**Background**

Small body shops, joiners and serious hobby painters spray varnish, enamel and primer from modest workshop compressors. They need a hand-held, gravity-feed paint spray gun that runs on compressed air and carries its own cup above the gun. It is held at arm's length for an hour at a time, washed with thinner after every job, and kept for years. We plan 50,000 a year. It is a mid-priced tool: cost matters, but buyers leave a gun that drips or cannot be repaired.

**Goals**

- Carry at least 450 ml of paint with the lid on.
- Deliver at least 200 ml/min of paint.
- Spray anything from a round spot to a fan at least 200 mm wide, at 150 to 200 mm from the work. The fan can be turned upright or flat.
- Set paint quantity and fan width by hand, without tools.
- Air always starts before the paint and stops after it.
- Full trigger pull takes no more than 30 N at working pressure.
- The lid stays on if a full gun is tipped over, yet comes off by hand.
- Wearing seals, nozzle and needle can be renewed with ordinary spanners and keys.

**Constraints**

- Working pressure 3.5 bar at the gun; air use no more than 300 l/min of free air.
- Air connection: G 1/4 male (ISO 228) with a 60 degree hose seat.
- Cup connection: M16 x 1.5, male on the gun, so that users can change cups.
- Complete with cup and lid, it fits a case insert 185 mm long, 105 mm wide and 370 mm high.
- Mass without the cup no more than 650 g.
- The trigger survives a 100 N squeeze against its stop.
- Everything that touches paint withstands common paints and thinners.
- Once cleaned, the gun hangs from a hook up to 8 mm thick.

**Design reasoning**

**Where the cup can go**

The cup is the largest thing on the gun, so I place it first. Paint must enter the head ahead of the needle's packing, which puts the cup's foot 23 mm ahead of my origin, while the air cap's horns end at 54.5 mm. The cup should stay behind them, so that a drip from its rim does not fall into the spray. An upright cup can then have a lid only about 63 mm across, or 53 mm inside the cup. Then 450 ml needs 204 mm of depth and the gun stands about 435 mm high, against 370 mm allowed. A wide cup leaning 45 degrees, trimmed to 450 ml, makes the gun about 187 mm long, against 185 mm. I settle on a cup 83 mm across and 116 mm deep, leaning back 32 degrees. The gun is then 167 mm long and 329.5 mm high.

Inside, the cup is 82 mm across, or 5,281 mm². Up to the lid's lowest face that gives 541 ml, less about 46 ml for the dished bottom: 495 ml. Cup and lid are deep drawn from 0.5 mm stainless sheet, with their rims rolled last. The lid's middle is raised to lift its 1 mm vent, and a soft polyethylene lip under the cup's necked rim holds it.

**The body**

One casting carries head, bridge, valve block and grip. Zinc would cast more finely, but it is two and a half times as dense, and on the gun's heaviest piece that alone breaks the 650 g limit. I take aluminium A356. The head is 24 mm thick and nearly solid. Pressure die casting would trap gas there, just where air and paint passages run side by side, so I cast it in a gravity die, parted in the middle plane with 1.5 degrees of draft. The grip passage and the stem hole are cored.

The remaining air passages are straight drillings, apart from a recess that leads the air round the needle's guide. The bridge is 6.5 mm across and 64 mm deep, just under ten diameters, and a 6 mm riser meets it from below. Pressed brass plugs close both entries. At least 2.3 mm of metal stays between paint and air. Powder coating, masked at the bores, finishes the body. A 27 x 10.4 mm slot takes the hook.

**Making drops, then a fan**

For 200 ml/min, paint leaves a 1.5 mm orifice at 1.9 m/s, which takes about 2 kPa. The cup gives 1.5 kPa when full and 0.6 kPa when nearly empty, and suction at the tip must add the rest. A 1.2 mm orifice would need 4.8 kPa. So 1.5 mm it is.

Air leaves through a ring gap of 0.25 mm round the 2.5 mm nozzle tip. The gap must be even, so the cap centres on a cone of the nozzle itself and not on the head. Each horn has a 1.4 mm and a 1 mm jet, at 58 degrees to the needle. With two 0.6 mm cleaning holes the openings total 7.4 mm².

One drilling feeds the centre and another the horns. A soft plastic ring behind the nozzle's flange keeps the two apart. A screwed spindle in the side closes the horn air in 2.5 mm of travel. A small screw in its housing's hexagon stops it at full opening, as a clip on its inner end could be reached only by breaking the housing's seal. Slackening the cap ring lets the fan be turned.

The 3 mm drillings in the head cost pressure: I estimate 2.6 bar at the centre and 2.1 bar at the horns. At 11.8 l/min per mm² and bar absolute, with a flow coefficient of 0.8, that is 0.8 x 11.8 x (2.7 x 3.6 + 4.65 x 3.1), or about 230 l/min.

**One trigger, two valves**

The trigger hangs on a pin 27.5 mm above the needle, and the air valve lies 16 mm below it. The trigger's web rests on the valve stem but stands just clear of the needle's sleeve. The air valve therefore opens about 1.4 mm before the needle moves. Separate air and paint controls would leave that order to the user. The pin has a hexagon head and a nut tightened on its shoulder, since a clip would have to be prised off.

Both valves close by spring. At full pull the needle takes about 20 N, packing drag included, and the air valve about 23 N. With the finger 74 mm below the pivot the pull is (20 x 27.5 + 23 x 43.5) / 74, about 21 N.

The needle's tail strikes the floor of the fluid knob, so one screw sets the paint from nothing to 4 mm of stroke, and the needle spring keeps it from creeping. If the knob is backed out, the valve stem meets its rear plug and stops the trigger instead.

A 100 N squeeze puts 100 x 74 / 27.5 = 269 N on the needle. Its shoulder bears on the sleeve at about 85 MPa. The trigger's two arms, 2 mm thick, see about 86 MPa even if I count only 9 mm of their width, and S355 steel yields at 355 MPa. On the other stop the stem carries 170 N. Its 1.3 mm end face presses the plug at 128 MPa, which may leave a small mark.

**Keeping paint in**

An O-ring round the needle would be cheap, but ketone thinners attack FKM. I use a PTFE packing pressed into a cone by a 14 N spring, which also takes up wear. Its housing is pressed in from the front, because no tool reaches the head from behind. The three O-rings stay on the air side. The stem's O-ring sits in a small bush that unscrews through the valve seat with a 4 mm key.

**Making and assembling 50,000**

Nozzle, knobs, plugs and fittings are turned from free-cutting brass bar, and most of those on show are nickel plated. Needle and stem are ground stainless steel. The air cap is hot forged, for its horns, and then drilled in a jig. The cap ring is die-cast zinc. The trigger is pressed from sheet. The valve cone, distribution ring and lid seal are injection moulded, the cone directly on its stem. The fan valve's stop screw is turned from stainless steel, and the trigger's pin is cold headed. O-rings are bought.

Assembly starts with the packing housing, needle guide, passage plugs and both inlets. Then come the stem bush, air valve and fan valve, then packing, its spring and screw, distribution ring and nozzle. The trigger must hang before the needle goes in, since the needle passes through it from behind. Needle spring, knob, cap and ring follow, and cup and lid come last. The casting is not impregnated, so every gun is leak tested, also from air into paint.

**Check against the brief**

- Paint carried: to be tested. The cup holds 495 ml to the lid's lowest face, but only if the gun is tipped forward until the cup stands upright for filling and closing. With the gun level, the open cup spills at about 430 ml, so at 450 ml the lid's lip must hold the paint back.
- Paint flow, and fan and spot size: to be tested.
- Fan turned upright or flat: met, by slackening the ring.
- Paint and fan set by hand: met.
- Air first and last: met, with about 1.4 mm of lead.
- Pull: met by calculation, 21 N.
- Lid: to be tested. I estimate 35 to 50 N to pull it off, against 6 N of paint.
- Drips: missed. The vent has no drip check, so a full cup dribbles when aimed steeply up. Buyers leave a gun that drips, so before release the vent must get a moulded drip-check cap, which the model does not have yet. Its chamber has to be worked out, to catch the paint however the gun is tilted and drain it back into the cup, and it must be tested to let enough air in as the cup empties.
- Renewal: partly met. Nozzle, needle, packing, valve cone and O-rings can all be renewed with spanners and keys. The trigger's pin comes out with two 8 mm spanners. A 1.5 mm key takes out the fan valve's stop screw, and its spindle and O-ring then come out with the housing left in place. The air valve's seat is cut in the body and cannot be changed. Does the buyer accept that, with only the soft cone renewable?
- Air use: about 230 l/min, to be tested.
- Connections: met, G 1/4 with its 60 degree seat and M16 x 1.5.
- Case: met, 167 x 92.5 x 329.5 mm.
- Mass: about 553 g without the cup, to be weighed.
- 100 N squeeze: met by calculation.
- Paints and thinners: met for the metals and the PTFE packing. The polyethylene lid seal may swell in strong thinner and is to be tested, as are the vent's drip-check cap, the powder coating and the anaerobic compound round the paint inlet. The FKM rings must come out before the body is soaked in ketone thinner.
- Hook: met, the slot is 10.4 mm wide, but the cup overhangs it, so the hook must come in level from the side. It is for the cleaned gun; a full cup is top-heavy on it.
- Cost: not costed.
- Kept for years: not shown. The springs' fatigue has to be worked out, and the wear of needle, packing and valve cone tested over many pulls.

Two doubts remain. The packing has no squeeze of its own on the needle and relies on its spring, and only the ring's thread and lip close the horn air from outside. Before release, the packing must be tested for leaks as it wears, and the air lost past the ring measured.

design.py (build123d, millimetres) builds the pieces and their assembly, and ends with product, the parts list, where each made piece names the folder of its shop programs. Its other words: bodies: what moves as one, the first standing still; joins: how the copies of a body hold; joints: a tree, each at 0 in the pose drawn; stops: copies that meet at the end of a range; followers: pushed along until they touch; springs: their two ends; order: each copy with the way it comes from, and how far; show: about six seconds of the product at work; stands: false if it is held, hung or bolted down; yearly: how many are made in a year; spec: the ratings, loads, sizes and flows of such a product. Part 1 of 2:

FILE: design.py
"""Gravity-feed paint spray gun. In the body, x runs back along the needle and z up from it."""
from collections import namedtuple
from functools import cache
from math import cos, radians, sin, tan

from build123d import *


Thread = namedtuple("Thread", "d pitch")
Bore = namedtuple("Bore", "mouth d depth thread thread_depth reamed lead", defaults=(None, 0, False, 0))  # lead: diameter of the chamfer at its mouth
Spring = namedtuple("Spring", "wire outer coils free fitted")
M3, M6, M7, M10, M12, M35 = Thread(3, 0.5), Thread(6, 0.75), Thread(7, 0.75), Thread(10, 1), Thread(12, 1), Thread(35, 1)
M16 = Thread(16, 1.5)  # standard cup thread M16 x 1.5
G14 = Thread(13.16, 1.337)  # ISO 228 G 1/4 hose thread
RELIEF, POINT, TIGHT, PLAY = 2, 0.3, 0.05, 0.1  # thread relief, drill point per diameter, press fit H7/u8 at its tightest, running fit
SEAT_SLOPE = 2 * tan(radians(30))  # diameter per length of a 60 degree seat
DRAFT, HEX, SMALL_HEX = 1.5, 14, 8

# Body; side outlines are corners (x, z, radius)
NEEDLE_HEIGHT, VALVE_Z, BRIDGE_Z, BRIDGE_UNDER = 150.5, -16, 12.5, 7
PIVOT, FAN, GRIP_FOOT = (23.5, 27.5), (-4, 10.5), (102, -135)
HEAD_FRONT, HEAD_FLANGE, HEAD_CHAMFER, HEAD_BACK, FLANGE_D = -35.5, -27.5, -4, 1.5, 38
HEAD_BOTTOM, HEAD_CREASE, HEAD_TOP = -11, 6, 16.8
BLOCK_FRONT, HOOK_BACK, BLOCK_BACK, STEM_BOSS, VALVE_BOSS, BOSS_D = 33.5, 61, 77.5, 27.5, 80.5, 15.6
CUP_FOOT, CUP_LEAN, CUP_BOSS, CUP_BOSS_D, FAN_BOSS = -23, 32, 34, 17.8, 21.5  # length of the fan boss
RAKE, GRIP_BACK, GRIP_SOLE, SPUR_TIP = 16.5, 8, 4.5, (101.4, -29.4)
FRAME_HALF, GRIP_HALF, PANEL_HALF, HEAD_HALF, SPUR_HALF, FIN_HALF = 8, 7.5, 8.7, 12, 5.5, 2.5  # half thicknesses
RIBS, RIB_PITCH, FIRST_RIB, RIB_RISE, RIB_REACH = 12, 5.8, 16.5, 0.5, 7.5
SLOT, SLOT_SIZE = (43.5, 25), (27, 10.4)
FRAME = [(FAN[0], BRIDGE_UNDER, 0), (BLOCK_FRONT, BRIDGE_UNDER, 0.5), (BLOCK_FRONT, -20.5, 2), (47, -25.3, 4), (48.6, -31.4, 0),
         (BLOCK_BACK, -25.6, 0), (BLOCK_BACK, 6.5, 2), (HOOK_BACK, 6.5, 1), (HOOK_BACK, 26.5, 6), (56, 35.7, 2.5), (23, 35.7, 3.5),
         (13.7, 20.8, 1), (FAN[0], 19.2, 0)]
GRIP = [(48.1, -24, 0), (57.7, -71, 15), (56.3, -83, 15), (69, -139.2, 0), (100, -131, 0), (77.4, -45, 0), (77.4, -24, 0)]
SPUR = [(59, -66, 0), (57.6, -72, 4), (36.4, -77.5, 1.8), (36.5, -80.6, 1.2), (56.6, -82, 5), (60, -92, 0), (64, -92, 0), (64, -66, 0)]
FIN = [(-2, 18, 0), (-1, 24, 0), (4.5, 23.9, 4), (21, 30.5, 0), (21, 18, 0)]

# Passages
AIR_ROOM, RING_SEAT, NOZZLE_SEAT_D = (30.5, 2), (23.4, 3), 12.8  # diameter, depth from the front of the head; mouth of the nozzle's cone seat
GUIDE_D, GUIDE_X, GUIDE_LENGTH, GALLERY = 8.8, 35.2, 25, (12, 44, 52)  # the gallery leads air round the guide: diameter, from x, to x
RISER_FOOT, RISER_LEAN, PLUG_D, PLUG_LENGTH, PLUG_SUNK = (43, -23.9), 17, 7, 3, 0.3  # the riser's line passes clear of the finger spur
SEAT_D, SEAT_X, BUSH_X, BUSH_LENGTH, STEM_HOLE = 7.2, 58, 33, 7.5, 4
FAN_SEAT_D, FAN_SEAT_Y, HOUSING_D, HOUSING_X = 3.5, 4.5, 8.2, -15.5
GRIP_AIR = [(9, 0), (8.4, 109), (6.2, 114), (6, 121)]  # cored up to the valve room: diameter, height up the grip
GRIP_HOLLOW = [(GRIP_SOLE - 2, -29.5, -8, 9.2), (104, -18.5, -8.5, 8)]  # cored: height, front, back, width

# Needle, air valve and trigger
NEEDLE_D, TAIL_D, NEEDLE_TAIL, NEEDLE_STROKE = 3, 3.8, 77.5, 4
SLEEVE_D, SLEEVE_X, SLEEVE_LENGTH = 7, 13.9, 30
STEM_D, STEM_X, VALVE_STROKE = 2.5, 8.7, 8.5
KNOB_X, KNURL_TEETH, KNURL_DEPTH = 67.5, 48, 0.25
PIN_D, SWING, SLACK = 4, 10.6, -1.3
TRIGGER_T, TRIGGER_HALF, TRIGGER_BEND, ARM_R, ARM_LEAN, WEB_TOP = 2, 10.4, 4.2, 5.3, 15, -22.5  # sheet and half width
WEB = [(-3.5, 12, 0), (-17.5, -45.5, 12), (-22.7, -91.5, 13), (-40, -99.6, 0)]  # front of the trigger, from the pivot
FLANK = [(-9.2, -68, 40), (-18.3, -92, 18), (-33.8, -98.2, 0)]  # its rear edge

# Nozzle, cap and ring
ORIFICE, ORIFICE_LENGTH, TIP_D, TIP_PROUD, AIR_GAP, NOZZLE_FLATS = 1.5, 2.4, 2.5, 0.5, 0.25, 10
NOZZLE_HOLES = (6, 2, 8)  # count, diameter, radius
JET_ANGLE = 58  # of the horn jets to the needle; their line passes clear of the other horn
NOZZLE_X, LIP_BENT = HEAD_FRONT + RING_SEAT[1], 0.3  # floor of the head; how far the plastic sealing lips are bent in place
CAP_X, CAP_D, CAP_FLANGE, CAP_FACE, HORN_TIP = -36.5, 31, (33.6, 2), 8, 18
RING_X, RING_D, RING_LENGTH, RING_RIBS, RING_BAND = -28, 38.4, 12.5, 12, 1.7

# Cup and its joint, along their axis
INLET_D, INLET_BODY, INLET_LENGTH, INLET_KEY = 17, 13.5, 23.9, 6
OUTLET_AT, OUTLET_FLATS, OUTLET_HEX, OUTLET_TOP, OUTLET_D = 14, 19, 9, 15, 34
CUP_SEAT = (13.4, 10)  # 90 degree cone on which the cup seals: from diameter, to diameter
NECK_FLATS, CLINCH = 13, (17, 0.7)  # the outlet's hexagon neck is keyed in the cup; diameter and height once clinched
CUP_T, CUP_D, CUP_DEPTH, RIM_D, RIM_CURL, RIM_CATCH = 0.5, 83, 116, 88, 3.3, 0.4  # the rolled rim overhangs inside
LID_D, LID_CURL = 92.5, 4
LID_PLUG, LID_SINK, LID_GROOVE = 77, 13, (75, -9.5, -4.5)  # groove for the seal: diameter, from, to
LID_DOME, VENT_D = (54, 2.5), 1  # the raised middle keeps the vent above the paint: diameter, height


def facing(x, z, lean, y=0):
    """A place whose z axis leans back from upright by so many degrees."""
    return Location((x, y, z), (0, lean, 0))


def leftward(x, z, y):
    return Location((x, -y, z), (90, 0, 0))


CUP_AXIS, FAN_AXIS = facing(CUP_FOOT, 0, CUP_LEAN) * Pos(0, 0, CUP_BOSS), leftward(*FAN, FAN_BOSS)
GRIP_AXIS, INLET_AXIS = facing(*GRIP_FOOT, -RAKE), facing(*GRIP_FOOT, 180 - RAKE)
RISER_AXIS, BRIDGE_AXIS = facing(*RISER_FOOT, 180 + RISER_LEAN), facing(HOOK_BACK, BRIDGE_Z, 90)
KNOB_AXIS, VALVE_AXIS = facing(BLOCK_BACK, 0, 90), facing(VALVE_BOSS, VALVE_Z, 90)

# Each bore runs against the z axis of its mouth; 2.3 of metal or more lies between paint and air
HEAD_AXIS = facing(NOZZLE_X, 0, -90)
BORES = {
    "paint room": Bore(HEAD_AXIS, 9, HOUSING_X - NOZZLE_X, M10, 12.5),
    "packing": Bore(HEAD_AXIS, HOUSING_D, HEAD_BACK - NOZZLE_X + 1, reamed=True),
    "paint inlet": Bore(CUP_AXIS, 11, 15, M12, 13.5, lead=12.2),
    "paint way": Bore(CUP_AXIS, 4.5, CUP_BOSS - 2),
    "knob": Bore(KNOB_AXIS, 9, 17, M10, 15.5, lead=10.2),
    "guide": Bore(KNOB_AXIS, GUIDE_D, BLOCK_BACK - GUIDE_X, reamed=True),
    "sleeve": Bore(KNOB_AXIS, SLEEVE_D + 0.6, BLOCK_BACK - BLOCK_FRONT + 1),
    "air inlet": Bore(INLET_AXIS, 11, 15, M12, 13.5, lead=12.2),
    "plug seal": Bore(VALVE_AXIS, 12.4, 2.2, lead=13.2),
    "valve room": Bore(VALVE_AXIS, 11, VALVE_BOSS - SEAT_X - POINT * (11 - SEAT_D), M12, 9.5),
    "valve seat": Bore(VALVE_AXIS, SEAT_D, VALVE_BOSS - BUSH_X - BUSH_LENGTH - 0.3, reamed=True),
    "riser plug": Bore(RISER_AXIS, PLUG_D, PLUG_LENGTH + PLUG_SUNK, reamed=True, lead=7.5),
    "riser": Bore(RISER_AXIS, 6, 37.2),
    "bush": Bore(VALVE_AXIS, 6.25, VALVE_BOSS - BUSH_X, M7, VALVE_BOSS - BUSH_X - RELIEF),
    "bridge plug": Bore(BRIDGE_AXIS, PLUG_D, PLUG_LENGTH + PLUG_SUNK, reamed=True, lead=7.5),
    "bridge": Bore(BRIDGE_AXIS, 6.5, HOOK_BACK - FAN[0] - 1),
    "centre air": Bore(facing(NOZZLE_X, 6, -99, y=6.6), 3, 28.5),
    "horn air": Bore(facing(HEAD_FRONT + AIR_ROOM[1], 11.3, -87, y=-7.4), 3, 27),
    "fan room": Bore(FAN_AXIS, 9, FAN_BOSS - FAN_SEAT_Y - POINT * (9 - FAN_SEAT_D), M10, 13.5, lead=10.2),
    "cross way": Bore(FAN_AXIS, FAN_SEAT_D, FAN_BOSS + 7.6),
    "pivot": Bore(leftward(*PIVOT, FRAME_HALF), PIN_D + PLAY, 2 * FRAME_HALF + 1),
}
CAP_BORES = [Bore(Rot(0, 0, side) * Location((0, y, z), (tilt, 0, 0)), d, depth) for side in (0, 180) for y, z, tilt, d, depth in [
    (13.2, 0, 186, 2.5, 15.6),  # horn passage
    (9, 16, JET_ANGLE, 1.4, 3.2), (8.4, 13.6, JET_ANGLE, 1, 4.4),  # horn jets
    (3.5, CAP_FACE, 0, 0.6, 2.5)]]  # keeps the horn clean


def outline(corners):
    """A flat face through corners (u, v, radius)."""
    with BuildSketch() as sketch:
        Polygon(*[c[:2] for c in corners], align=None)
        for u, v, radius in corners:
            if radius:
                fillet(sketch.vertices().sort_by_distance((u, v))[0], radius)
    face = sketch.face()
    return face if face.normal_at().Z > 0 else -face


def turned(profile):
    """A solid about z inside a profile of (diameter, z) or (diameter, z, corner radius)."""
    points = [(0, profile[0][1])] * (profile[0][0] > 0) + profile + [(0, profile[-1][1])] * (profile[-1][0] > 0)
    with BuildPart() as solid:
        with BuildSketch(Plane.XZ):
            add(outline([(p[0] / 2, p[1], p[2] if len(p) > 2 else 0) for p in points]))
        revolve(axis=Axis.Z)
    return solid.part


def shell(corners):
    """Sheet round z, left of a line through corners (diameter, z, radius)."""
    with BuildPart() as sheet:
        with BuildSketch(Plane.XZ):
            with BuildLine():
                FilletPolyline([(d / 2, z) for d, z, _ in corners], radius=[c[2] for c in corners[1:-1]])
                offset(amount=CUP_T, side=Side.LEFT)
            make_face()
        revolve(axis=Axis.Z)
    return sheet.part


def rod(d, start, end, edge=0.3):
    """Profile of a chamfered cylinder."""
    return [(d - 2 * edge, start), (d, start + edge), (d, end - edge), (d - 2 * edge, end)]


def stud(thread, shoulder, tip, neck=None, relief=RELIEF):
    """Profile of a male thread with its relief and chamfer, in rising z."""
    way, neck = (1 if tip > shoulder else -1), neck or thread.d - 1.5 * thread.pitch
    start, edge = shoulder + way * max(relief, 1.5 * thread.pitch), 0.7 * thread.pitch
    return [(neck, shoulder), (neck, start), (thread.d, start), (thread.d, tip - way * edge), (thread.d - 2 * edge, tip)][::way]


def nut(flats, start, end):
    """Profile over the chamfered corners of a hexagon."""
    edge = 0.05 * flats
    return [(flats - 0.2, start), (1.16 * flats, start + edge), (1.16 * flats, end - edge), (flats - 0.2, end)]


def groove(d, root, start, end):
    return [(d, start), (root, start), (root, end), (d, end)]


def through(d, profile):
    """A plain bore from end to end of a profile."""
    return [(d, profile[0][1]), (d, profile[-1][1])]


def drilled(bore):
    """The room that drill and tap leave, the thread at its major diameter."""
    d, slope = bore.thread.d if bore.thread else bore.d, 2 if bore.thread or bore.reamed else SEAT_SLOPE
    mouth = [(bore.lead + 1, 3), (bore.lead + 1, 1 / slope), (d, (d - bore.lead) / slope)] if bore.lead else [(d, 1)]
    thread = [(d, -bore.thread_depth), (bore.d, -bore.thread_depth)] if bore.thread else []
    return bore.mouth * turned(mouth + thread + [(bore.d, -bore.depth), (0, -bore.depth - POINT * bore.d)])


def lathe_piece(outside, inside=None, flats=None, socket=None, knurl=None):
    """A turned piece with its bore, and a hexagon outside or inside, or a knurl (diameter, from, to)."""
    with BuildPart() as piece:
        add(turned(outside))
        if inside:
            add(turned(inside), mode=Mode.SUBTRACT)
        if flats or socket:
            with BuildSketch():
                RegularPolygon((flats or socket) / 2, 6, major_radius=False)
            extrude(amount=50, both=True, mode=Mode.INTERSECT if flats else Mode.SUBTRACT)
        if knurl:
            with BuildSketch(Plane.XY.offset(knurl[1])):
                with PolarLocations(knurl[0] / 2, KNURL_TEETH):
                    RegularPolygon(KNURL_DEPTH, 4)
            extrude(amount=knurl[2] - knurl[1], mode=Mode.SUBTRACT)
    return piece.part


def slab(corners, half, radius, x=(-200, 200), z=(-200, 200)):
    """A drafted plate on both sides of the parting plane, its edges rounded within the ranges x and z."""
    with BuildPart() as plate:
        extrude(Plane.XZ * outline(corners), half, taper=DRAFT)
        fillet(plate.edges().group_by(Axis.Y)[0].filter_by_position(Axis.X, *x).filter_by_position(Axis.Z, *z), radius)
        mirror(about=Plane.XZ)
    return plate.part


def bridge_and_block():
    with BuildPart() as frame:
        add(slab(FRAME, FRAME_HALF, 1.5, x=(FAN[0] + 1, 100), z=(-28.4, 50)))
        with BuildSketch(Plane.XZ):  # hanging slot
            with Locations(SLOT):
                SlotOverall(*SLOT_SIZE)
        mirror(extrude(amount=FRAME_HALF + 1, taper=-2 * DRAFT, mode=Mode.SUBTRACT), Plane.XZ, mode=Mode.SUBTRACT)
        fillet([edge for side in frame.faces().filter_by(Plane.XZ) for edge in side.inner_wires()[0].edges()], 1.5)
        for y, x, z in ((FRAME_HALF - 2.2, BLOCK_FRONT, BRIDGE_UNDER), (FRAME_HALF + 1, BLOCK_FRONT + 16, BRIDGE_Z)):  # bevel toward the trigger
            with BuildSketch(Plane.XZ.offset(y)):
                with Locations((x, z)):
                    Rectangle(60, 60, align=Align.MAX)
        mirror(loft(mode=Mode.SUBTRACT), Plane.XZ, mode=Mode.SUBTRACT)
        add(slab(FIN, FIN_HALF, 1, x=(0, 20), z=(23, 50)))
        add(facing(0, VALVE_Z, 90) * turned([(7.6, STEM_BOSS), (8.6, STEM_BOSS + 1), (8.9, BLOCK_FRONT + 2)]))
        add(VALVE_AXIS * turned([(BOSS_D, -6), (BOSS_D, 0)]))
    return frame.part


def head_section(x, half, bottom=HEAD_BOTTOM, top=HEAD_CREASE, corners=(5, 1)):
    """The head cut across the needle at x, drafted from the parting plane."""
    drop = half * tan(radians(2 * DRAFT))
    side = [(half, bottom + drop, corners[0]), (half, top - drop, corners[1])]
    return Plane.YZ.offset(x) * outline([(0, bottom, 0), *side, (0, top, 0), *[(-u, v, r) for u, v, r in side[::-1]]])


def head():
    root = HEAD_FLANGE + 1
    with BuildPart() as part:
        loft([head_section(HEAD_CHAMFER, HEAD_HALF), head_section(HEAD_BACK + 0.2, 8, -HEAD_CREASE, corners=(2.5, 1))])
        for side in (-1, 1):
            split(bisect_by=Plane((HEAD_BACK, 0, 0), z_dir=(-1, side * tan(radians(DRAFT)), 0)))
        flare = [(root, 5), (root + 2, 2.4), (root + 5, 0.8), (root + 10, 0.2), (root + 16, 0.1)]  # x, added half width
        loft([head_section(x, HEAD_HALF + more) for x, more in flare + [(HEAD_CHAMFER, 0)]])
        loft([head_section(x, HEAD_HALF - 1 + more / 2, 0, HEAD_TOP, (1, 6 + more / 2)) for x, more in flare + [(FAN[0] - 1, 0)]])
        add(facing(HEAD_FLANGE, 0, 90) * turned([(FLANGE_D, 0), (FLANGE_D, 1.5, 0.6), (22.6, 2.2, 3.5), (20, 9)]))
        add(CUP_AXIS * turned([(CUP_BOSS_D, -20), (CUP_BOSS_D, 0)]))
        add(FAN_AXIS * turned([(BOSS_D, -FAN_BOSS - HEAD_HALF + 0.5, 1.5), (BOSS_D + 0.8, -FAN_BOSS), (BOSS_D - 0.2, 0)]))
    return part.part


def on_grip(across, up, radius=0):
    place = (GRIP_AXIS * Pos(across, 0, up)).position
    return place.X, place.Z, radius


def grip():
    tip, top = SPUR_TIP
    round_back = [on_grip(GRIP_BACK, 0), on_grip(GRIP_BACK, 101.3, 12), (116, top, 0), (116, -10, 0), (50, -10, 0), (50, -140, 0)]
    panel = [on_grip(-15.6, GRIP_SOLE + 0.2), on_grip(12, GRIP_SOLE + 0.2), (tip, -50, 0), (tip, top, 1.5), (56.8, top, 14)]
    side, back = PANEL_HALF + RIB_RISE, GRIP_BACK + RIB_RISE
    with BuildPart() as rib:
        extrude(outline([(-RIB_REACH, -side, 3), (back, -side, 8.8), (back, side, 8.8), (-RIB_REACH, side, 3)]), 2.6, both=True)
        fillet(rib.edges().filter_by(Axis.Z, reverse=True), 2.5)
    with BuildPart() as part:
        add(slab(round_back, PANEL_HALF, GRIP_BACK, x=(82, 110), z=(-130, -25)))  # raised palm, running out into the rear spur
        add(slab(panel, PANEL_HALF + 0.1, 0.8, x=(0, 85), z=(-125, 0)), mode=Mode.INTERSECT)
        add(slab(GRIP, GRIP_HALF, 5.5, x=(0, 65), z=(-200, -30)))
        add(slab(SPUR, SPUR_HALF, 1.05, x=(0, 57.5), z=(-88, -70)))
        add(GRIP_AXIS * turned([(BOSS_D - 0.2, 0, 0.5), (BOSS_D + 0.1, GRIP_SOLE + 1)]))
        with Locations(*[GRIP_AXIS * Pos(0, 0, FIRST_RIB + k * RIB_PITCH) for k in range(RIBS)]):
            add(rib.part)
    return part.part


def grip_hollow():
    """Lightens the front of the grip, open below."""
    with BuildPart() as hollow:
        for up, front, back, width in GRIP_HOLLOW:
            with BuildSketch(Plane(GRIP_AXIS * Pos((front + back) / 2, 0, up))):
                RectangleRounded(back - front, width, 0.45 * width)
        loft()
    return hollow.part


@cache
def body_shape():
    """The outside of the body. Cast in a gravity die, being too thick for pressure die casting."""
    with BuildPart() as body:
        add([bridge_and_block(), head(), grip()])
    return body.part


HEAD_SPIGOT = stud(M35, 0, HEAD_FLANGE - HEAD_FRONT)
HEAD_ROOM = [(9, -RING_SEAT[1] - POINT * (NOZZLE_SEAT_D - 9)), (NOZZLE_SEAT_D, -RING_SEAT[1]), (RING_SEAT[0], -RING_SEAT[1]),
             (RING_SEAT[0], -AIR_ROOM[1]), (AIR_ROOM[0], -AIR_ROOM[1]), (AIR_ROOM[0], 0)]
STEM_WAY = [(STEM_HOLE - 0.4, STEM_BOSS - VALVE_BOSS - 1), (STEM_HOLE, BUSH_X - VALVE_BOSS)]  # cored


def make_body():
    with BuildPart() as body:
        add(body_shape())
        add(facing(HEAD_FLANGE, 0, -90) * turned(HEAD_SPIGOT))
        add(facing(HEAD_FRONT, 0, -90) * turned(HEAD_ROOM), mode=Mode.SUBTRACT)
        add([grip_hollow(), GRIP_AXIS * turned(GRIP_AIR), VALVE_AXIS * turned(STEM_WAY)], mode=Mode.SUBTRACT)
        add(facing(0, 0, 90) * turned([(GALLERY[0], x) for x in GALLERY[1:]]), mode=Mode.SUBTRACT)
        add([drilled(bore) for bore in BORES.values()], mode=Mode.SUBTRACT)
    return body.part


# Air cap: z forward from its rear face
CAP_RIM = [(CAP_FLANGE[0], 0), CAP_FLANGE, (CAP_D, CAP_FLANGE[1]), (CAP_D, 4.2)]
CAP_DOME = [(CAP_D - 0.1, 5.3, 1), (13, CAP_FACE, 6), (0, CAP_FACE)]
CAP_SEAT, CAP_HOLE, CAP_FLOOR = 20, TIP_D + 2 * AIR_GAP, CAP_FACE - 1.3
CAP_ROOM = [(CAP_SEAT + 2, 0), (CAP_SEAT, 1), (19.4, 3.4), (6, CAP_FLOOR), (CAP_HOLE, CAP_FLOOR), (CAP_HOLE, CAP_FACE)]
HORN = [(10.5, 3, 0), (10, 5.4, 0), (3.1, 8.2, 7), (2.5, HORN_TIP, 1)]


def horns():
    with BuildPart() as pair:
        with BuildSketch(Plane.XZ):
            add(outline(HORN + [(-u, v, r) for u, v, r in HORN[::-1]]))
        extrude(amount=CAP_D, both=True)
        add(turned([(CAP_D - 0.4, 3), (CAP_D - 2.4, HORN_TIP + 0.1, 1)]), mode=Mode.INTERSECT)
        add(turned([(11, 2), (20, HORN_TIP + 2)]), mode=Mode.SUBTRACT)
    return pair.part


def make_air_cap():
    with BuildPart() as cap:
        add(turned(CAP_RIM + CAP_DOME))
        add(horns())
        add(turned(CAP_ROOM), mode=Mode.SUBTRACT)
        add([drilled(bore) for bore in CAP_BORES], mode=Mode.SUBTRACT)
    return cap.part


# Cap ring: z forward from its rear face
RING_LIP = RING_X - CAP_X + CAP_FLANGE[1]
RING_ROOM = [(M35.d, 0), *groove(M35.d, M35.d + 0.2, RING_LIP - RELIEF, RING_LIP)[:3], (CAP_D + 0.3, RING_LIP), (CAP_D + 0.3, RING_LENGTH)]

def ring_shape():
    with BuildPart() as rib:
        with BuildSketch(Plane.XY.offset(RING_BAND)):
            with Locations((RING_D / 2 - 0.3, 0)):
                RectangleRounded(2.4, 5, 0.7)
        extrude(amount=8.8, taper=1)
        fillet(rib.edges().group_by(Axis.Z)[-1], 0.5)
    with BuildPart() as ring:
        add(turned([(RING_D - 0.2, 0, 0.5), (RING_D, RING_BAND), (RING_D - 0.5, RING_LENGTH, 2)]))
        with PolarLocations(0, RING_RIBS):
            add(rib.part)
    return ring.part

def make_cap_ring():
    with BuildPart() as ring:
        add(ring_shape())
        add(turned(RING_ROOM), mode=Mode.SUBTRACT)
    return ring.part


# Nozzle: z forward from the floor of the head, in whose cone it seats metal on metal
NOZZLE_TIP, NOZZLE_CONE = NOZZLE_X - CAP_X + CAP_FACE + TIP_PROUD, NOZZLE_X - CAP_X + 1
NOZZLE_FLANGE, NOZZLE_NUT, NOZZLE_SEAT = (NOZZLE_CONE - 2.7, NOZZLE_CONE), NOZZLE_CONE + 3, NOZZLE_TIP - ORIFICE_LENGTH
NOZZLE_THREAD = stud(M10, POINT * (M10.d - NOZZLE_SEAT_D), -11, relief=1.5)
NOZZLE = NOZZLE_THREAD + [(M10.d, NOZZLE_THREAD[-1][1]), (13.4, POINT * (13.4 - NOZZLE_SEAT_D)), (13.4, NOZZLE_FLANGE[0]), (CAP_SEAT + 3, NOZZLE_FLANGE[0]),
                          (CAP_SEAT + 3, NOZZLE_CONE - 1.5), (CAP_SEAT, NOZZLE_CONE), (12, NOZZLE_CONE), (12, NOZZLE_NUT), (9, NOZZLE_NUT),
                          (TIP_D, NOZZLE_TIP - 2.1), (TIP_D, NOZZLE_TIP)]
SEAT_MOUTH = (4, NOZZLE_SEAT - (4 - ORIFICE) / SEAT_SLOPE)  # of the needle's 60 degree seat
NOZZLE_BORE = [(5, NOZZLE[0][1]), (5, SEAT_MOUTH[1] - POINT), SEAT_MOUTH, (ORIFICE, NOZZLE_SEAT), (ORIFICE, NOZZLE_TIP)]


def make_nozzle():
    count, d, radius = NOZZLE_HOLES
    with BuildPart() as nozzle:
        add(lathe_piece(NOZZLE, NOZZLE_BORE))
        with BuildSketch(Plane.XY.offset(NOZZLE_CONE)):
            with GridLocations(1, NOZZLE_FLATS + 4, 1, 2):
                Rectangle(14, 4)
        extrude(amount=NOZZLE_NUT, mode=Mode.SUBTRACT)
        with PolarLocations(radius, count):
            Hole(d / 2)
    return nozzle.part


def make_distribution_ring():
    """Keeps the centre air, which presses its lip on the nozzle's flange, from the horn air; drawn unbent."""
    tip = NOZZLE_FLANGE[0] + LIP_BENT
    return lathe_piece([(RING_SEAT[0], 0), (RING_SEAT[0], 1), (20, tip)], [(21.4, 0), (21.4, 0.7), (18.6, tip - 0.6), (18.6, tip)])


# Needle and what it runs in: z back; the needle's origin is where its cone enters the orifice
NEEDLE_X, SLEEVE_FIT, FIT_LENGTH = NOZZLE_X - NOZZLE_SEAT, 3.2, 7
LAND_D = SLEEVE_FIT + TIGHT / 2  # ground for a press fit H7/s6 in the sleeve
FIT_START, SHOULDER = SLEEVE_X - NEEDLE_X, SLEEVE_X - NEEDLE_X + FIT_LENGTH  # the shoulder places the sleeve and takes the trigger's push
NEEDLE_POINT = [(0.8, -ORIFICE_LENGTH - 0.3), *[(d, (d - ORIFICE) / SEAT_SLOPE) for d in (ORIFICE - PLAY, NEEDLE_D)]]  # its pin meters the paint and clears the orifice
NEEDLE = NEEDLE_POINT + [(NEEDLE_D, FIT_START), (LAND_D, FIT_START + 0.6), (LAND_D, SHOULDER), (TAIL_D, SHOULDER), *rod(TAIL_D, 0, NEEDLE_TAIL - NEEDLE_X)[2:]]
SLEEVE = rod(SLEEVE_D, 0, SLEEVE_LENGTH)
SLEEVE_BORE = [(SLEEVE_FIT, 0), (SLEEVE_FIT, FIT_LENGTH), (TAIL_D + 0.4, FIT_LENGTH), (TAIL_D + 0.4, SLEEVE_LENGTH)]
GUIDE_BORE = SLEEVE_D + 2 * PLAY
GUIDE = [(GUIDE_D - 0.3, 0), (GUIDE_D - 0.04, 1), (GUIDE_D - 0.04, GUIDE_LENGTH)]  # slides in to the end of its bore, wet with retaining compound
KNOB_HEAD = (15.5, 25.5, 32)  # diameter, from, to
KNOB = stud(M10, 16, 0) + [(9.3, 16), (9.3, KNOB_HEAD[1]), *rod(*KNOB_HEAD, 0.5)]
KNOB_POCKET = NEEDLE_TAIL + NEEDLE_STROKE - KNOB_X  # its floor stops the needle
KNOB_BORE = [(6.8, 0), (6.8, KNOB_POCKET)]
NEEDLE_SPRING = Spring(0.8, 6.5, 18, 50, KNOB_X + KNOB_POCKET - SLEEVE_X - SLEEVE_LENGTH)

# Packing: z back from the end of the paint room; a spring keeps it in its cone
GLAND_D, GLAND_Z, PACKING_BACK, HOUSING_END, SCREW_X = 5, 2, 4, HEAD_BACK - HOUSING_X - 0.3, 5
PACKING_SPRING = Spring(0.7, 4.7, 5, 9.2, 7)
SCREW_TIP = PACKING_BACK + PACKING_SPRING.fitted
HOUSING = [(8.8, -1), (8.8, POINT * 0.2), (HOUSING_D + TIGHT, POINT * 0.8), (HOUSING_D + TIGHT, 9),
           (HOUSING_D - PLAY, 10), (HOUSING_D - PLAY, HOUSING_END)]  # holds the gland, as no tool reaches the head from behind
GLAND = [(d, GLAND_Z - (GLAND_D - d) / SEAT_SLOPE) for d in (NEEDLE_D + 2 * PLAY, NEEDLE_D + 0.6, GLAND_D - PLAY, GLAND_D)]
HOUSING_BORE = [(GLAND[0][0], -1), GLAND[0], GLAND[-1], (GLAND_D, PACKING_BACK + 1), (5.25, PACKING_BACK + 1.1), (5.25, SCREW_TIP - 2.5), (M6.d, SCREW_TIP - 2.5), (M6.d, HOUSING_END)]
PACKING = [*GLAND[1:3], (GLAND_D - PLAY, PACKING_BACK)]
PACKING_SCREW = stud(M6, SCREW_X - HOUSING_X, SCREW_TIP) + nut(SMALL_HEX, SCREW_X - HOUSING_X, SCREW_X - HOUSING_X + 3.7)


def make_needle():
    return lathe_piece(NEEDLE)


def make_needle_sleeve():
    return lathe_piece(SLEEVE, SLEEVE_BORE)


def make_needle_guide():
    return lathe_piece(GUIDE, through(GUIDE_BORE, GUIDE))


def make_packing_housing():
    return lathe_piece(HOUSING, HOUSING_BORE)


def make_packing():
    return lathe_piece(PACKING, through(NEEDLE_D, PACKING))


def make_packing_screw():
    return lathe_piece(PACKING_SCREW, through(NEEDLE_D + 2 * PLAY, PACKING_SCREW), SMALL_HEX)


def make_fluid_knob():
    return lathe_piece(KNOB, KNOB_BORE, knurl=KNOB_HEAD)


def coil(spring):
    """The tube that a coil spring fills at its fitted length."""
    tube = [(spring.outer, 0), (spring.outer, spring.fitted)]
    return lathe_piece(tube, through(spring.outer - 2 * spring.wire, tube))


def make_needle_spring():
    return coil(NEEDLE_SPRING)


def make_packing_spring():
    return coil(PACKING_SPRING)


# Air valve: z back
CONE_BACK, CONE_NOSE, PLUG_POCKET, BUSH_KEY = 3.5, -10.5, 9.5, 4
STEM_LENGTH = VALVE_BOSS + PLUG_POCKET - VALVE_STROKE - STEM_X  # its tail meets the plug
STEM_ROD, STEM_GROOVE = rod(STEM_D, 0, STEM_LENGTH, 0.6), (2, SEAT_X - STEM_X + 1, SEAT_X - STEM_X + 3)  # the groove keys the cone
STEM = STEM_ROD[:2] + groove(STEM_D, *STEM_GROOVE) + STEM_ROD[2:]
CONE = [(4.2, CONE_NOSE), (4.6, (4.6 - SEAT_D) / 2), (SEAT_D + 2, 1), (SEAT_D + 2.1, CONE_BACK), (4.9, CONE_BACK), (4.7, CONE_BACK + 3)]
BUSH_THREAD = rod(M7.d, 2.3, BUSH_LENGTH, 0.45)  # the bush unscrews with its O-ring through the valve seat
BUSH = [(d, POINT * (d - BORES["bush"].d)) for d in (3.8, 6.1)] + BUSH_THREAD  # its cone seals in the end of the bore
STEM_GLAND, BUSH_LIP, BUSH_SOCKET = (4.15, 1, 2.5), 3.5, 3.5  # O-ring groove: diameter, from, to; bore behind it; start of the key socket
BUSH_BORE = [(STEM_D + PLAY, BUSH[0][1]), *groove(STEM_D + PLAY, *STEM_GLAND)[:3], (BUSH_LIP, STEM_GLAND[2]), (BUSH_LIP, BUSH_SOCKET - POINT * 0.6),
             (BUSH_KEY + PLAY, BUSH_SOCKET), (BUSH_KEY + PLAY, BUSH_LENGTH - 0.8), (5.7, BUSH_LENGTH)]  # its mouth leads the stem in
VALVE_PLUG = stud(M12, 0, -8, neck=10) + [(15.4, 0)] + nut(HEX, 0, 4.5)[1:] + [(10.6, 4.5), *rod(10.6, 0, 12, 0.5)[2:]]
PLUG_BORE = [(7.5, VALVE_PLUG[0][1]), (7.5, PLUG_POCKET)]
PASSAGE_PLUG = rod(PLUG_D + TIGHT, -PLUG_LENGTH, 0, 0.2)
VALVE_SPRING = Spring(0.8, 7, 12, 37, VALVE_BOSS + PLUG_POCKET - SEAT_X - CONE_BACK)


def make_valve_stem():
    return lathe_piece(STEM)


def make_valve_cone():
    """Moulded round the stem; four fins guide it in the seat's bore."""
    with BuildPart() as cone:
        add(turned(CONE))
        with BuildSketch(Plane.XY.offset(CONE[1][1] + 1.2)):
            with PolarLocations(0, 2, angular_range=180):
                Rectangle(SEAT_D - 3 * PLAY, 1.2)
        extrude(amount=CONE_NOSE - CONE[1][1] - 0.7, taper=0.5)
        add(Pos(0, 0, STEM_X - SEAT_X) * make_valve_stem(), mode=Mode.SUBTRACT)
    return cone.part


def make_stem_bush():
    with BuildPart() as bush:
        add(lathe_piece(BUSH, BUSH_BORE))
        with BuildSketch(Plane.XY.offset(BUSH_LENGTH)):
            RegularPolygon(BUSH_KEY / 2, 6, major_radius=False)
        extrude(amount=BUSH_SOCKET + 0.5 - BUSH_LENGTH, mode=Mode.SUBTRACT)
    return bush.part


def make_valve_plug():
    return lathe_piece(VALVE_PLUG, PLUG_BORE, HEX)


def make_valve_spring():
    return coil(VALVE_SPRING)


def make_passage_plug():
    return lathe_piece(PASSAGE_PLUG)


# Fan valve, open: z outward from the boss
FAN_INNER, FAN_OUTER, FAN_BORE, FAN_TAPPED, FAN_STROKE, FAN_KNOB = -12, 5.5, 4.6, -6.2, 2.5, (16.5, 8.5, 14)
STOP_Z, STOP_TIP_D, STOP_KEY = 3, 2, 1.5
STOP_BORE = Bore(leftward(0, STOP_Z, HEX / 2), 2.5, 5, M3, 3.4)  # in a flat of the housing's hexagon
STOP_AXIS = FAN_AXIS * Rot(0, 0, 30) * STOP_BORE.mouth
STOP_SCREW = [(STOP_TIP_D - 0.4, -4.9), (STOP_TIP_D, -4.7), (STOP_TIP_D, -STOP_BORE.thread_depth), (M3.d, -STOP_BORE.thread_depth),
              (M3.d, -0.35), (M3.d - 0.7, 0)]  # tightens on the end of its thread; its tip catches the end of the spindle's thread
FAN_TIP, SHANK = FAN_SEAT_Y - FAN_BOSS + FAN_STROKE, FAN_BORE - PLAY
FAN_HOUSING = stud(M10, 0, FAN_INNER) + nut(HEX, 0, FAN_OUTER)
FAN_HOUSING_BORE = [(FAN_BORE, FAN_INNER), (FAN_BORE, FAN_TAPPED - 1.4), (5.25, FAN_TAPPED - 1.2), (5.25, FAN_TAPPED), (M6.d, FAN_TAPPED), (M6.d, FAN_OUTER)]
SEAL_GROOVE = (3, FAN_INNER + 2.8, FAN_INNER + 4.1)
SPINDLE_THREAD = stud(M6, FAN_KNOB[1], -3.5, neck=3.8, relief=FAN_KNOB[1] - STOP_Z + STOP_TIP_D / 2)  # its long neck clears the stop screw
FAN_SPINDLE = [(FAN_SEAT_D - 1, FAN_TIP - 0.5), (SHANK, FAN_TIP + (SHANK - FAN_SEAT_D) / 2),
               *groove(SHANK, *SEAL_GROOVE), (SHANK, SPINDLE_THREAD[0][1]), *SPINDLE_THREAD, *rod(*FAN_KNOB, 0.5)]


def make_fan_housing():
    with BuildPart() as housing:
        add(lathe_piece(FAN_HOUSING, FAN_HOUSING_BORE, HEX))
        add(drilled(STOP_BORE), mode=Mode.SUBTRACT)
    return housing.part


def make_stop_screw():
    with BuildPart() as screw:
        add(lathe_piece(STOP_SCREW))
        with BuildSketch():
            RegularPolygon(STOP_KEY / 2, 6, major_radius=False)
        extrude(amount=-2, mode=Mode.SUBTRACT)
    return screw.part


def make_fan_spindle():
    return lathe_piece(FAN_SPINDLE, knurl=FAN_KNOB)


# Inlets: z outward from the body
INLET_THREAD, CUP_THREAD = stud(M12, 0, -M12.d), stud(M16, INLET_BODY, INLET_LENGTH)
NIPPLE = INLET_THREAD + nut(HEX, 0, 3) + stud(G14, 3, 14.5)
NIPPLE_BORE = [(7, NIPPLE[0][1]), (7, NIPPLE[-1][1] - (10.4 - 7) / SEAT_SLOPE), (10.4, NIPPLE[-1][1])]  # ISO 8434-6 60 degree hose seat


def on_cup_seat(d):
    """How far above the boss the inlet's end cone has this diameter."""
    return INLET_LENGTH + (CUP_THREAD[-1][0] - d) / 2


PAINT_INLET = INLET_THREAD + rod(INLET_D, 0, INLET_BODY) + CUP_THREAD[:-1] + [(CUP_SEAT[1] + 0.4, on_cup_seat(CUP_SEAT[1] + 0.4))]
PAINT_BORE = [(INLET_KEY + 0.1, PAINT_INLET[0][1]), (INLET_KEY + 0.1, 1.6), (9, 2.5), (9, PAINT_INLET[-1][1])]


def make_air_nipple():
    return lathe_piece(NIPPLE, NIPPLE_BORE, HEX)


def make_paint_inlet():
    return lathe_piece(PAINT_INLET, PAINT_BORE, socket=INLET_KEY)


# Cup outlet: z up from its lower face
OUTLET_FLOOR, NECK_BORE = on_cup_seat(CUP_SEAT[0]) - OUTLET_AT, CUP_SEAT[1]
OUTLET = [(OUTLET_FLATS - 0.2, 0), (21.6, 0.8), (21.6, OUTLET_HEX), (22.4, OUTLET_HEX), (OUTLET_D, OUTLET_TOP - 1), (OUTLET_D, OUTLET_TOP)]
OUTLET_BORE = [(M16.d, 0), *groove(M16.d, M16.d + 0.2, OUTLET_FLOOR - 2.3, OUTLET_FLOOR)[:3], *[(d, on_cup_seat(d) - OUTLET_AT) for d in CUP_SEAT], (NECK_BORE, 2 * OUTLET_TOP)]


def outlet_shape():
    with BuildPart() as outlet:
        add(turned(OUTLET))
        with BuildSketch():
            Circle(OUTLET_FLATS)
            RegularPolygon(OUTLET_FLATS / 2, 6, major_radius=False, mode=Mode.SUBTRACT)
        extrude(amount=OUTLET_HEX, mode=Mode.SUBTRACT)
    return outlet.part


def make_cup_outlet(clinched=True):
    with BuildPart() as outlet:
        add(outlet_shape())
        with BuildSketch(Plane.XY.offset(OUTLET_TOP)) as neck:
            RegularPolygon(NECK_FLATS / 2, 6, major_radius=False)
            Circle(NECK_BORE / 2, mode=Mode.SUBTRACT)
        head = lathe_piece([(CLINCH[0], 0), CLINCH], [(NECK_BORE, 0), (NECK_BORE, CLINCH[1])])
        extrude(amount=CUP_T if clinched else CUP_T + head.volume / neck.sketch.area)
        if clinched:
            add(Pos(0, 0, OUTLET_TOP + CUP_T) * head)
        add(turned(OUTLET_BORE), mode=Mode.SUBTRACT)
    return outlet.part


# Cup: z up from its bottom, along its outside; the wall necks in under the rolled rim
MOUTH, CURL_R = CUP_D - 2 * RIM_CATCH, RIM_CURL / 2 - CUP_T - 0.05
CUP_WALL = [(0, 0, 0), (33, 0, 6), (CUP_D, 10.5, 34)]
CUP_RIM = [(CUP_D, CUP_DEPTH - 4.6, 2), (MOUTH, CUP_DEPTH - 2.6, 2), (MOUTH, CUP_DEPTH - CUP_T, CURL_R), (RIM_D - 2 * CUP_T, CUP_DEPTH - CUP_T, CURL_R),
           (RIM_D - 2 * CUP_T, CUP_DEPTH - RIM_CURL + CUP_T, CURL_R), (CUP_D + 0.8, CUP_DEPTH - RIM_CURL + CUP_T, 0)]


def make_cup(rim=CUP_RIM):
    with BuildPart() as cup:
        add(shell(CUP_WALL + rim))
        with BuildSketch():
            RegularPolygon((NECK_FLATS + PLAY) / 2, 6, major_radius=False)
        extrude(amount=CUP_T, mode=Mode.SUBTRACT)
    return cup.part


# Lid: z up from the cup's rim, along its underside; only its rolled edge shows
LID_FLOOR = [(0, LID_DOME[1], 0), (*LID_DOME, 6), (LID_PLUG - 9, -LID_SINK, 2.5), (LID_PLUG, -LID_SINK, 1.5)]
LID_NECK = [(LID_PLUG, LID_GROOVE[1] - 1.2, 1), (LID_GROOVE[0], LID_GROOVE[1] - 0.3, 0.5), (LID_GROOVE[0], LID_GROOVE[2] + 0.3, 0.5), (LID_PLUG, LID_GROOVE[2] + 1.2, 1)]
LID_CROWN = [(LID_PLUG, LID_CURL - CUP_T, 1.5)]
LID_EDGE = [(LID_D - 2 * CUP_T, LID_CURL - CUP_T, 1.45), (LID_D - 2 * CUP_T, CUP_T, 1.45), (CUP_D - 1, CUP_T, 0)]


def make_lid(neck=LID_NECK, edge=LID_EDGE):
    with BuildPart() as lid:
        add(shell(LID_FLOOR + neck + LID_CROWN + edge))
        Hole(VENT_D / 2)
    return lid.part


def make_lid_seal():
    """Its lip seals in the cup's wall and snaps under the rim; drawn unbent."""
    (bore, foot, top), crest = LID_GROOVE, CUP_D - 2 * CUP_T + 2 * LIP_BENT
    lip = [(bore + 4.8, foot), (crest, top - 0.5), (crest - 0.4, top), (crest - 1.8, top), (bore + 3.8, foot + 1.2)]
    with BuildPart() as seal:
        with BuildSketch(Plane.XZ):
            Polygon(*[(d / 2, z) for d, z in [(bore, foot), *lip, (bore + 2.3, foot + 1.2), (bore + 2, top), (bore - PLAY, top)]], align=None)
        revolve(axis=Axis.Z)
    return seal.part


def trigger_form(inset):
    """The trigger channel's outside, or a face so far inside it, filled toward the back."""
    (_, top, _), (tip, _, _) = WEB[0], WEB[-1]
    with BuildPart() as form:
        with BuildSketch(Plane.XZ):
            add(outline([*WEB, (tip, -110, 0), (20, -110, 0), (20, top, 0)]))
            if inset:
                offset(amount=-inset, kind=Kind.INTERSECTION)
        extrude(amount=TRIGGER_HALF - inset, both=True)
        front = form.edges().filter_by(Axis.Y, reverse=True).filter_by_position(Axis.X, tip + 2, 0).filter_by_position(Axis.Z, -105, 0)
        fillet(front, TRIGGER_BEND - inset)
    return form.part


def on_arm(across, down, radius=0):
    lean = radians(ARM_LEAN)
    return across * cos(lean) - down * sin(lean), -across * sin(lean) - down * cos(lean), radius


def make_trigger():
    side = [on_arm(-ARM_R, 0), on_arm(ARM_R, 0), on_arm(ARM_R, 47, 20), *FLANK, (-40, -90, 0), (-20, WEB_TOP, 0), on_arm(-ARM_R, 24.5)]
    with BuildPart() as trigger:
        add(trigger_form(0))
        add(trigger_form(TRIGGER_T), mode=Mode.SUBTRACT)
        with BuildSketch(Plane.XZ):
            add(outline(side))
            Circle(ARM_R)
        extrude(amount=TRIGGER_HALF + 1, both=True, mode=Mode.INTERSECT)
        with BuildSketch(Plane.YZ):  # room between the arms, and the notch for the needle
            with Locations((0, WEB_TOP + 20)):
                Rectangle(2 * (TRIGGER_HALF - TRIGGER_T), 40)
            with Locations((0, 4.2 - PIVOT[1])):
                SlotCenterToCenter(9, NEEDLE_D + 1.2, rotation=90)
        extrude(amount=30, both=True, mode=Mode.SUBTRACT)
        with BuildSketch():  # rounded tip
            with Locations((FLANK[-1][0] + 0.5, 0)):
                RectangleRounded(50, 2 * TRIGGER_HALF + 0.4, 7, align=(Align.MIN, Align.CENTER))
        extrude(amount=110, both=True, mode=Mode.INTERSECT)
        with Locations(Plane.XZ):
            Hole(PIN_D / 2 + PLAY)
    return trigger.part


# Pivot pin: z from under its head, the shank downward
PIN_GRIP = 2 * (TRIGGER_HALF + 2 * PLAY)
PIVOT_NUT = nut(SMALL_HEX, 0, 4)  # tightens on the pin's shoulder and leaves the trigger free
PIN_THREAD = stud(M3, -PIN_GRIP, -PIN_GRIP - PIVOT_NUT[-1][1] - 0.4, relief=0)


def make_pivot_pin():
    return lathe_piece(PIN_THREAD + [(PIN_D, -PIN_GRIP), (PIN_D, 0)] + nut(SMALL_HEX, 0, 2.4), flats=SMALL_HEX)


def make_pivot_nut():
    return lathe_piece(PIVOT_NUT, through(M3.d, PIVOT_NUT), SMALL_HEX)


STEM_RING, PLUG_RING, FAN_RING = (STEM_D, 1), (10, 1.5), (SEAL_GROOVE[0], 1)  # O-rings: bore, cord


def make_o_ring(bore, cord):
    with BuildPart() as ring:
        Torus((bore + cord) / 2, cord / 2)
    return ring.part


GUN = Pos(0, 0, NEEDLE_HEIGHT)

CUP_AT = OUTLET_AT + OUTLET_TOP


def back(x, z=0):
    return GUN * facing(x, z, 90)


def ahead(x):
    return GUN * facing(x, 0, -90)

if __name__ == "__main__":
    pin, fan, cup = GUN * leftward(*PIVOT, PIN_GRIP / 2), GUN * FAN_AXIS, GUN * CUP_AXIS
    assembly = Compound(children=[
        GUN * make_body(),  # Body-1
        ahead(CAP_X) * make_air_cap(),  # Air cap-1
        ahead(RING_X) * make_cap_ring(),  # Cap ring-1
        ahead(NOZZLE_X) * make_nozzle(),  # Nozzle-1
        ahead(NOZZLE_X) * make_distribution_ring(),  # Distribution ring-1
        back(NEEDLE_X) * make_needle(),  # Needle-1
        back(SLEEVE_X) * make_needle_sleeve(),  # Needle sleeve-1
        back(GUIDE_X) * make_needle_guide(),  # Needle guide-1
        back(HOUSING_X) * make_packing_housing(),  # Packing housing-1
        back(HOUSING_X) * make_packing(),  # Packing-1
        back(HOUSING_X + PACKING_BACK) * make_packing_spring(),  # Packing spring-1
        back(HOUSING_X) * make_packing_screw(),  # Packing screw-1
        back(SLEEVE_X + SLEEVE_LENGTH) * make_needle_spring(),  # Needle spring-1
        back(KNOB_X) * make_fluid_knob(),  # Fluid knob-1
        back(STEM_X, VALVE_Z) * make_valve_stem(),  # Valve stem-1
        back(SEAT_X, VALVE_Z) * make_valve_cone(),  # Valve cone-1
        back(BUSH_X + sum(STEM_GLAND[1:]) / 2, VALVE_Z) * make_o_ring(*STEM_RING),  # Stem O-ring-1
        back(BUSH_X, VALVE_Z) * make_stem_bush(),  # Stem bush-1
        back(SEAT_X + CONE_BACK, VALVE_Z) * make_valve_spring(),  # Valve spring-1
        back(VALVE_BOSS - RELIEF + PLUG_RING[1] / 2, VALVE_Z) * make_o_ring(*PLUG_RING),  # Plug O-ring-1
        back(VALVE_BOSS, VALVE_Z) * make_valve_plug(),  # Valve plug-1
        *[GUN * mouth * Pos(0, 0, -PLUG_SUNK) * make_passage_plug() for mouth in (RISER_AXIS, BRIDGE_AXIS)],  # Passage plug
        fan * Rot(0, 0, 30) * make_fan_housing(),  # Fan housing-1
        fan * make_fan_spindle(),  # Fan spindle-1
        fan * Pos(0, 0, sum(SEAL_GROOVE[1:]) / 2) * make_o_ring(*FAN_RING),  # Fan O-ring-1
        GUN * STOP_AXIS * make_stop_screw(),  # Stop screw-1
        GUN * facing(*PIVOT, 0) * make_trigger(),  # Trigger-1
        pin * make_pivot_pin(),  # Pivot pin-1
        pin * Pos(0, 0, -PIN_GRIP - PIVOT_NUT[-1][1]) * make_pivot_nut(),  # Pivot nut-1
        GUN * INLET_AXIS * Rot(0, 0, 30) * make_air_nipple(),  # Air nipple-1
        cup * make_paint_inlet(),  # Paint inlet-1
        cup * Pos(0, 0, OUTLET_AT) * make_cup_outlet(),  # Cup outlet-1
        cup * Pos(0, 0, CUP_AT) * make_cup(),  # Cup-1
        cup * Pos(0, 0, CUP_AT + CUP_DEPTH) * make_lid(),  # Lid-1
        cup * Pos(0, 0, CUP_AT + CUP_DEPTH) * make_lid_seal(),  # Lid seal-1
    ])


def made(name, material, finish, *threads, **more):
    return name, {"folder": name.lower().replace(" ", "_"), "material": material, "finish": finish, "threads": list(threads), **more}


def bought_ring(name, size):
    return name, {"bought": "ORING {:g}x{:g}".format(*size), "material": "rubber FKM"}


def spot(place, z=0):
    return list((place * Pos(0, 0, z)).position)


def screwed(thread, profile, male=True, place=Location()):
    """The thread that lies where a profile has its diameter."""
    span = [z for d, z in profile if d == thread.d]
    return {"male": male, **thread._asdict(), "from": spot(place, min(span)), "to": spot(place, max(span))}


def way(place, sign=1):
    return list(Plane(place).z_dir * sign)


def put(copy, direction, travel):
    return {"put": [copy], "from": direction, "travel": travel}


def group(name, first, *steps):
    return {"group": name, "steps": [{"put": [first]}, *steps]}


def joint(name, kind, place, axis, **more):
    return {"name": name, "type": kind, "on": "frame", "moves": name, "at": spot(place), "axis": axis, **more}


BRASS, ROD, STAINLESS, ACETAL = "brass C360", "stainless steel 303", "stainless steel 304", "acetal (POM)"
WHITE, DARK_NICKEL = "white plastic", "#57514a nickel"
FRONT, BEHIND, LEFT, RIGHT, UP_CUP = [-1, 0, 0], [1, 0, 0], [0, -1, 0], [0, 1, 0], way(CUP_AXIS)
KNOB_IN, KNOB_OUT = 360 * NEEDLE_STROKE / M10.pitch, 360 * (KNOB_X - BLOCK_BACK) / M10.pitch
FAN_SHUT, RING_OFF = 360 * FAN_STROKE / M6.pitch, 360 * (RING_X - HEAD_FRONT) / M35.pitch
CUP_OFF = 360 * (INLET_LENGTH - OUTLET_AT) / M16.pitch

product = {
    "name": "Gravity-feed paint spray gun",
    "yearly": 50000,
    "pieces": dict([
        made("Body", "aluminium A356", "#d9611e paint", screwed(M35, HEAD_SPIGOT, place=facing(HEAD_FLANGE, 0, -90)),
             *[screwed(b.thread, [(b.thread.d, 0), (b.thread.d, -b.thread_depth)], False, b.mouth) for b in BORES.values() if b.thread]),
        made("Air cap", "brass CW617N", DARK_NICKEL),
        made("Cap ring", "zinc", DARK_NICKEL, screwed(M35, RING_ROOM, False)),
        made("Nozzle", BRASS, "brass", screwed(M10, NOZZLE_THREAD)),
        made("Distribution ring", "LDPE", WHITE, flexible=True),
        made("Needle", ROD, "stainless steel"),
        made("Needle sleeve", BRASS, "brass"),
        made("Needle guide", "phosphor bronze", "bronze"),
        made("Packing housing", BRASS, "brass", screwed(M6, HOUSING_BORE, False)),
        made("Packing", "PTFE", WHITE),
        made("Packing spring", STAINLESS, "stainless steel"),
        made("Packing screw", BRASS, "nickel", screwed(M6, PACKING_SCREW)),
        made("Needle spring", STAINLESS, "stainless steel"),
        made("Fluid knob", BRASS, "nickel", screwed(M10, KNOB)),
        made("Valve stem", ROD, "stainless steel"),
        made("Valve cone", ACETAL, WHITE),
        made("Stem bush", BRASS, "brass", screwed(M7, BUSH)),
        made("Valve spring", STAINLESS, "stainless steel"),
        made("Valve plug", BRASS, "nickel", screwed(M12, VALVE_PLUG)),
        made("Passage plug", BRASS, "brass"),
        made("Fan housing", BRASS, "nickel", screwed(M10, FAN_HOUSING), screwed(M6, FAN_HOUSING_BORE, False),
             screwed(M3, [(M3.d, 0), (M3.d, -STOP_BORE.thread_depth)], False, STOP_BORE.mouth)),
        made("Stop screw", ROD, "stainless steel", screwed(M3, STOP_SCREW)),
        made("Fan spindle", BRASS, "nickel", screwed(M6, SPINDLE_THREAD)),
        made("Trigger", "structural steel S355", DARK_NICKEL),
        made("Pivot pin", "cold-heading steel C10C", DARK_NICKEL, screwed(M3, PIN_THREAD)),
        made("Pivot nut", BRASS, DARK_NICKEL, screwed(M3, through(M3.d, PIVOT_NUT), False)),
        made("Air nipple", BRASS, DARK_NICKEL, screwed(M12, NIPPLE), screwed(G14, NIPPLE)),
        made("Paint inlet", BRASS, "nickel", screwed(M12, PAINT_INLET), screwed(M16, PAINT_INLET)),
        made("Cup outlet", "brass C260", "nickel", screwed(M16, OUTLET_BORE, False), set=True),
        made("Cup", STAINLESS, "polished stainless steel", set=True),
        made("Lid", STAINLESS, "polished stainless steel", set=True),
        made("Lid seal", "LDPE", WHITE, flexible=True),
        bought_ring("Stem O-ring", STEM_RING), bought_ring("Plug O-ring", PLUG_RING), bought_ring("Fan O-ring", FAN_RING),
    ]),
    # The packing screw, which a spanner sets, is counted with the frame
    "bodies": {"frame": ["Body-1"], "trigger": ["Trigger-1"], "air valve": ["Valve stem-1", "Valve cone-1"], "needle": ["Needle-1", "Needle sleeve-1"],
               "fluid knob": ["Fluid knob-1"], "fan": ["Fan spindle-1", "Fan O-ring-1"], "ring": ["Cap ring-1"], "cap": ["Air cap-1"],
               "cup": ["Cup-1", "Cup outlet-1"], "lid": ["Lid-1", "Lid seal-1"]},
    "joins": [["Packing housing-1", "Body-1", "press"], ["Passage plug-1", "Body-1", "press"], ["Passage plug-2", "Body-1", "press"],
              ["Valve cone-1", "Valve stem-1", "overmould"], ["Needle sleeve-1", "Needle-1", "press"], ["Lid seal-1", "Lid-1", "snap"],
              ["Cup outlet-1", "Cup-1", "stake"], ["Cup outlet-1", "Cup-1", "solder"],  # soft solder on top of the flange seals the clinch
              *[[fitting, "Body-1", "glue"] for fitting in ("Air nipple-1", "Paint inlet-1", "Fan housing-1", "Needle guide-1")]],  # anaerobic compound seals and locks these
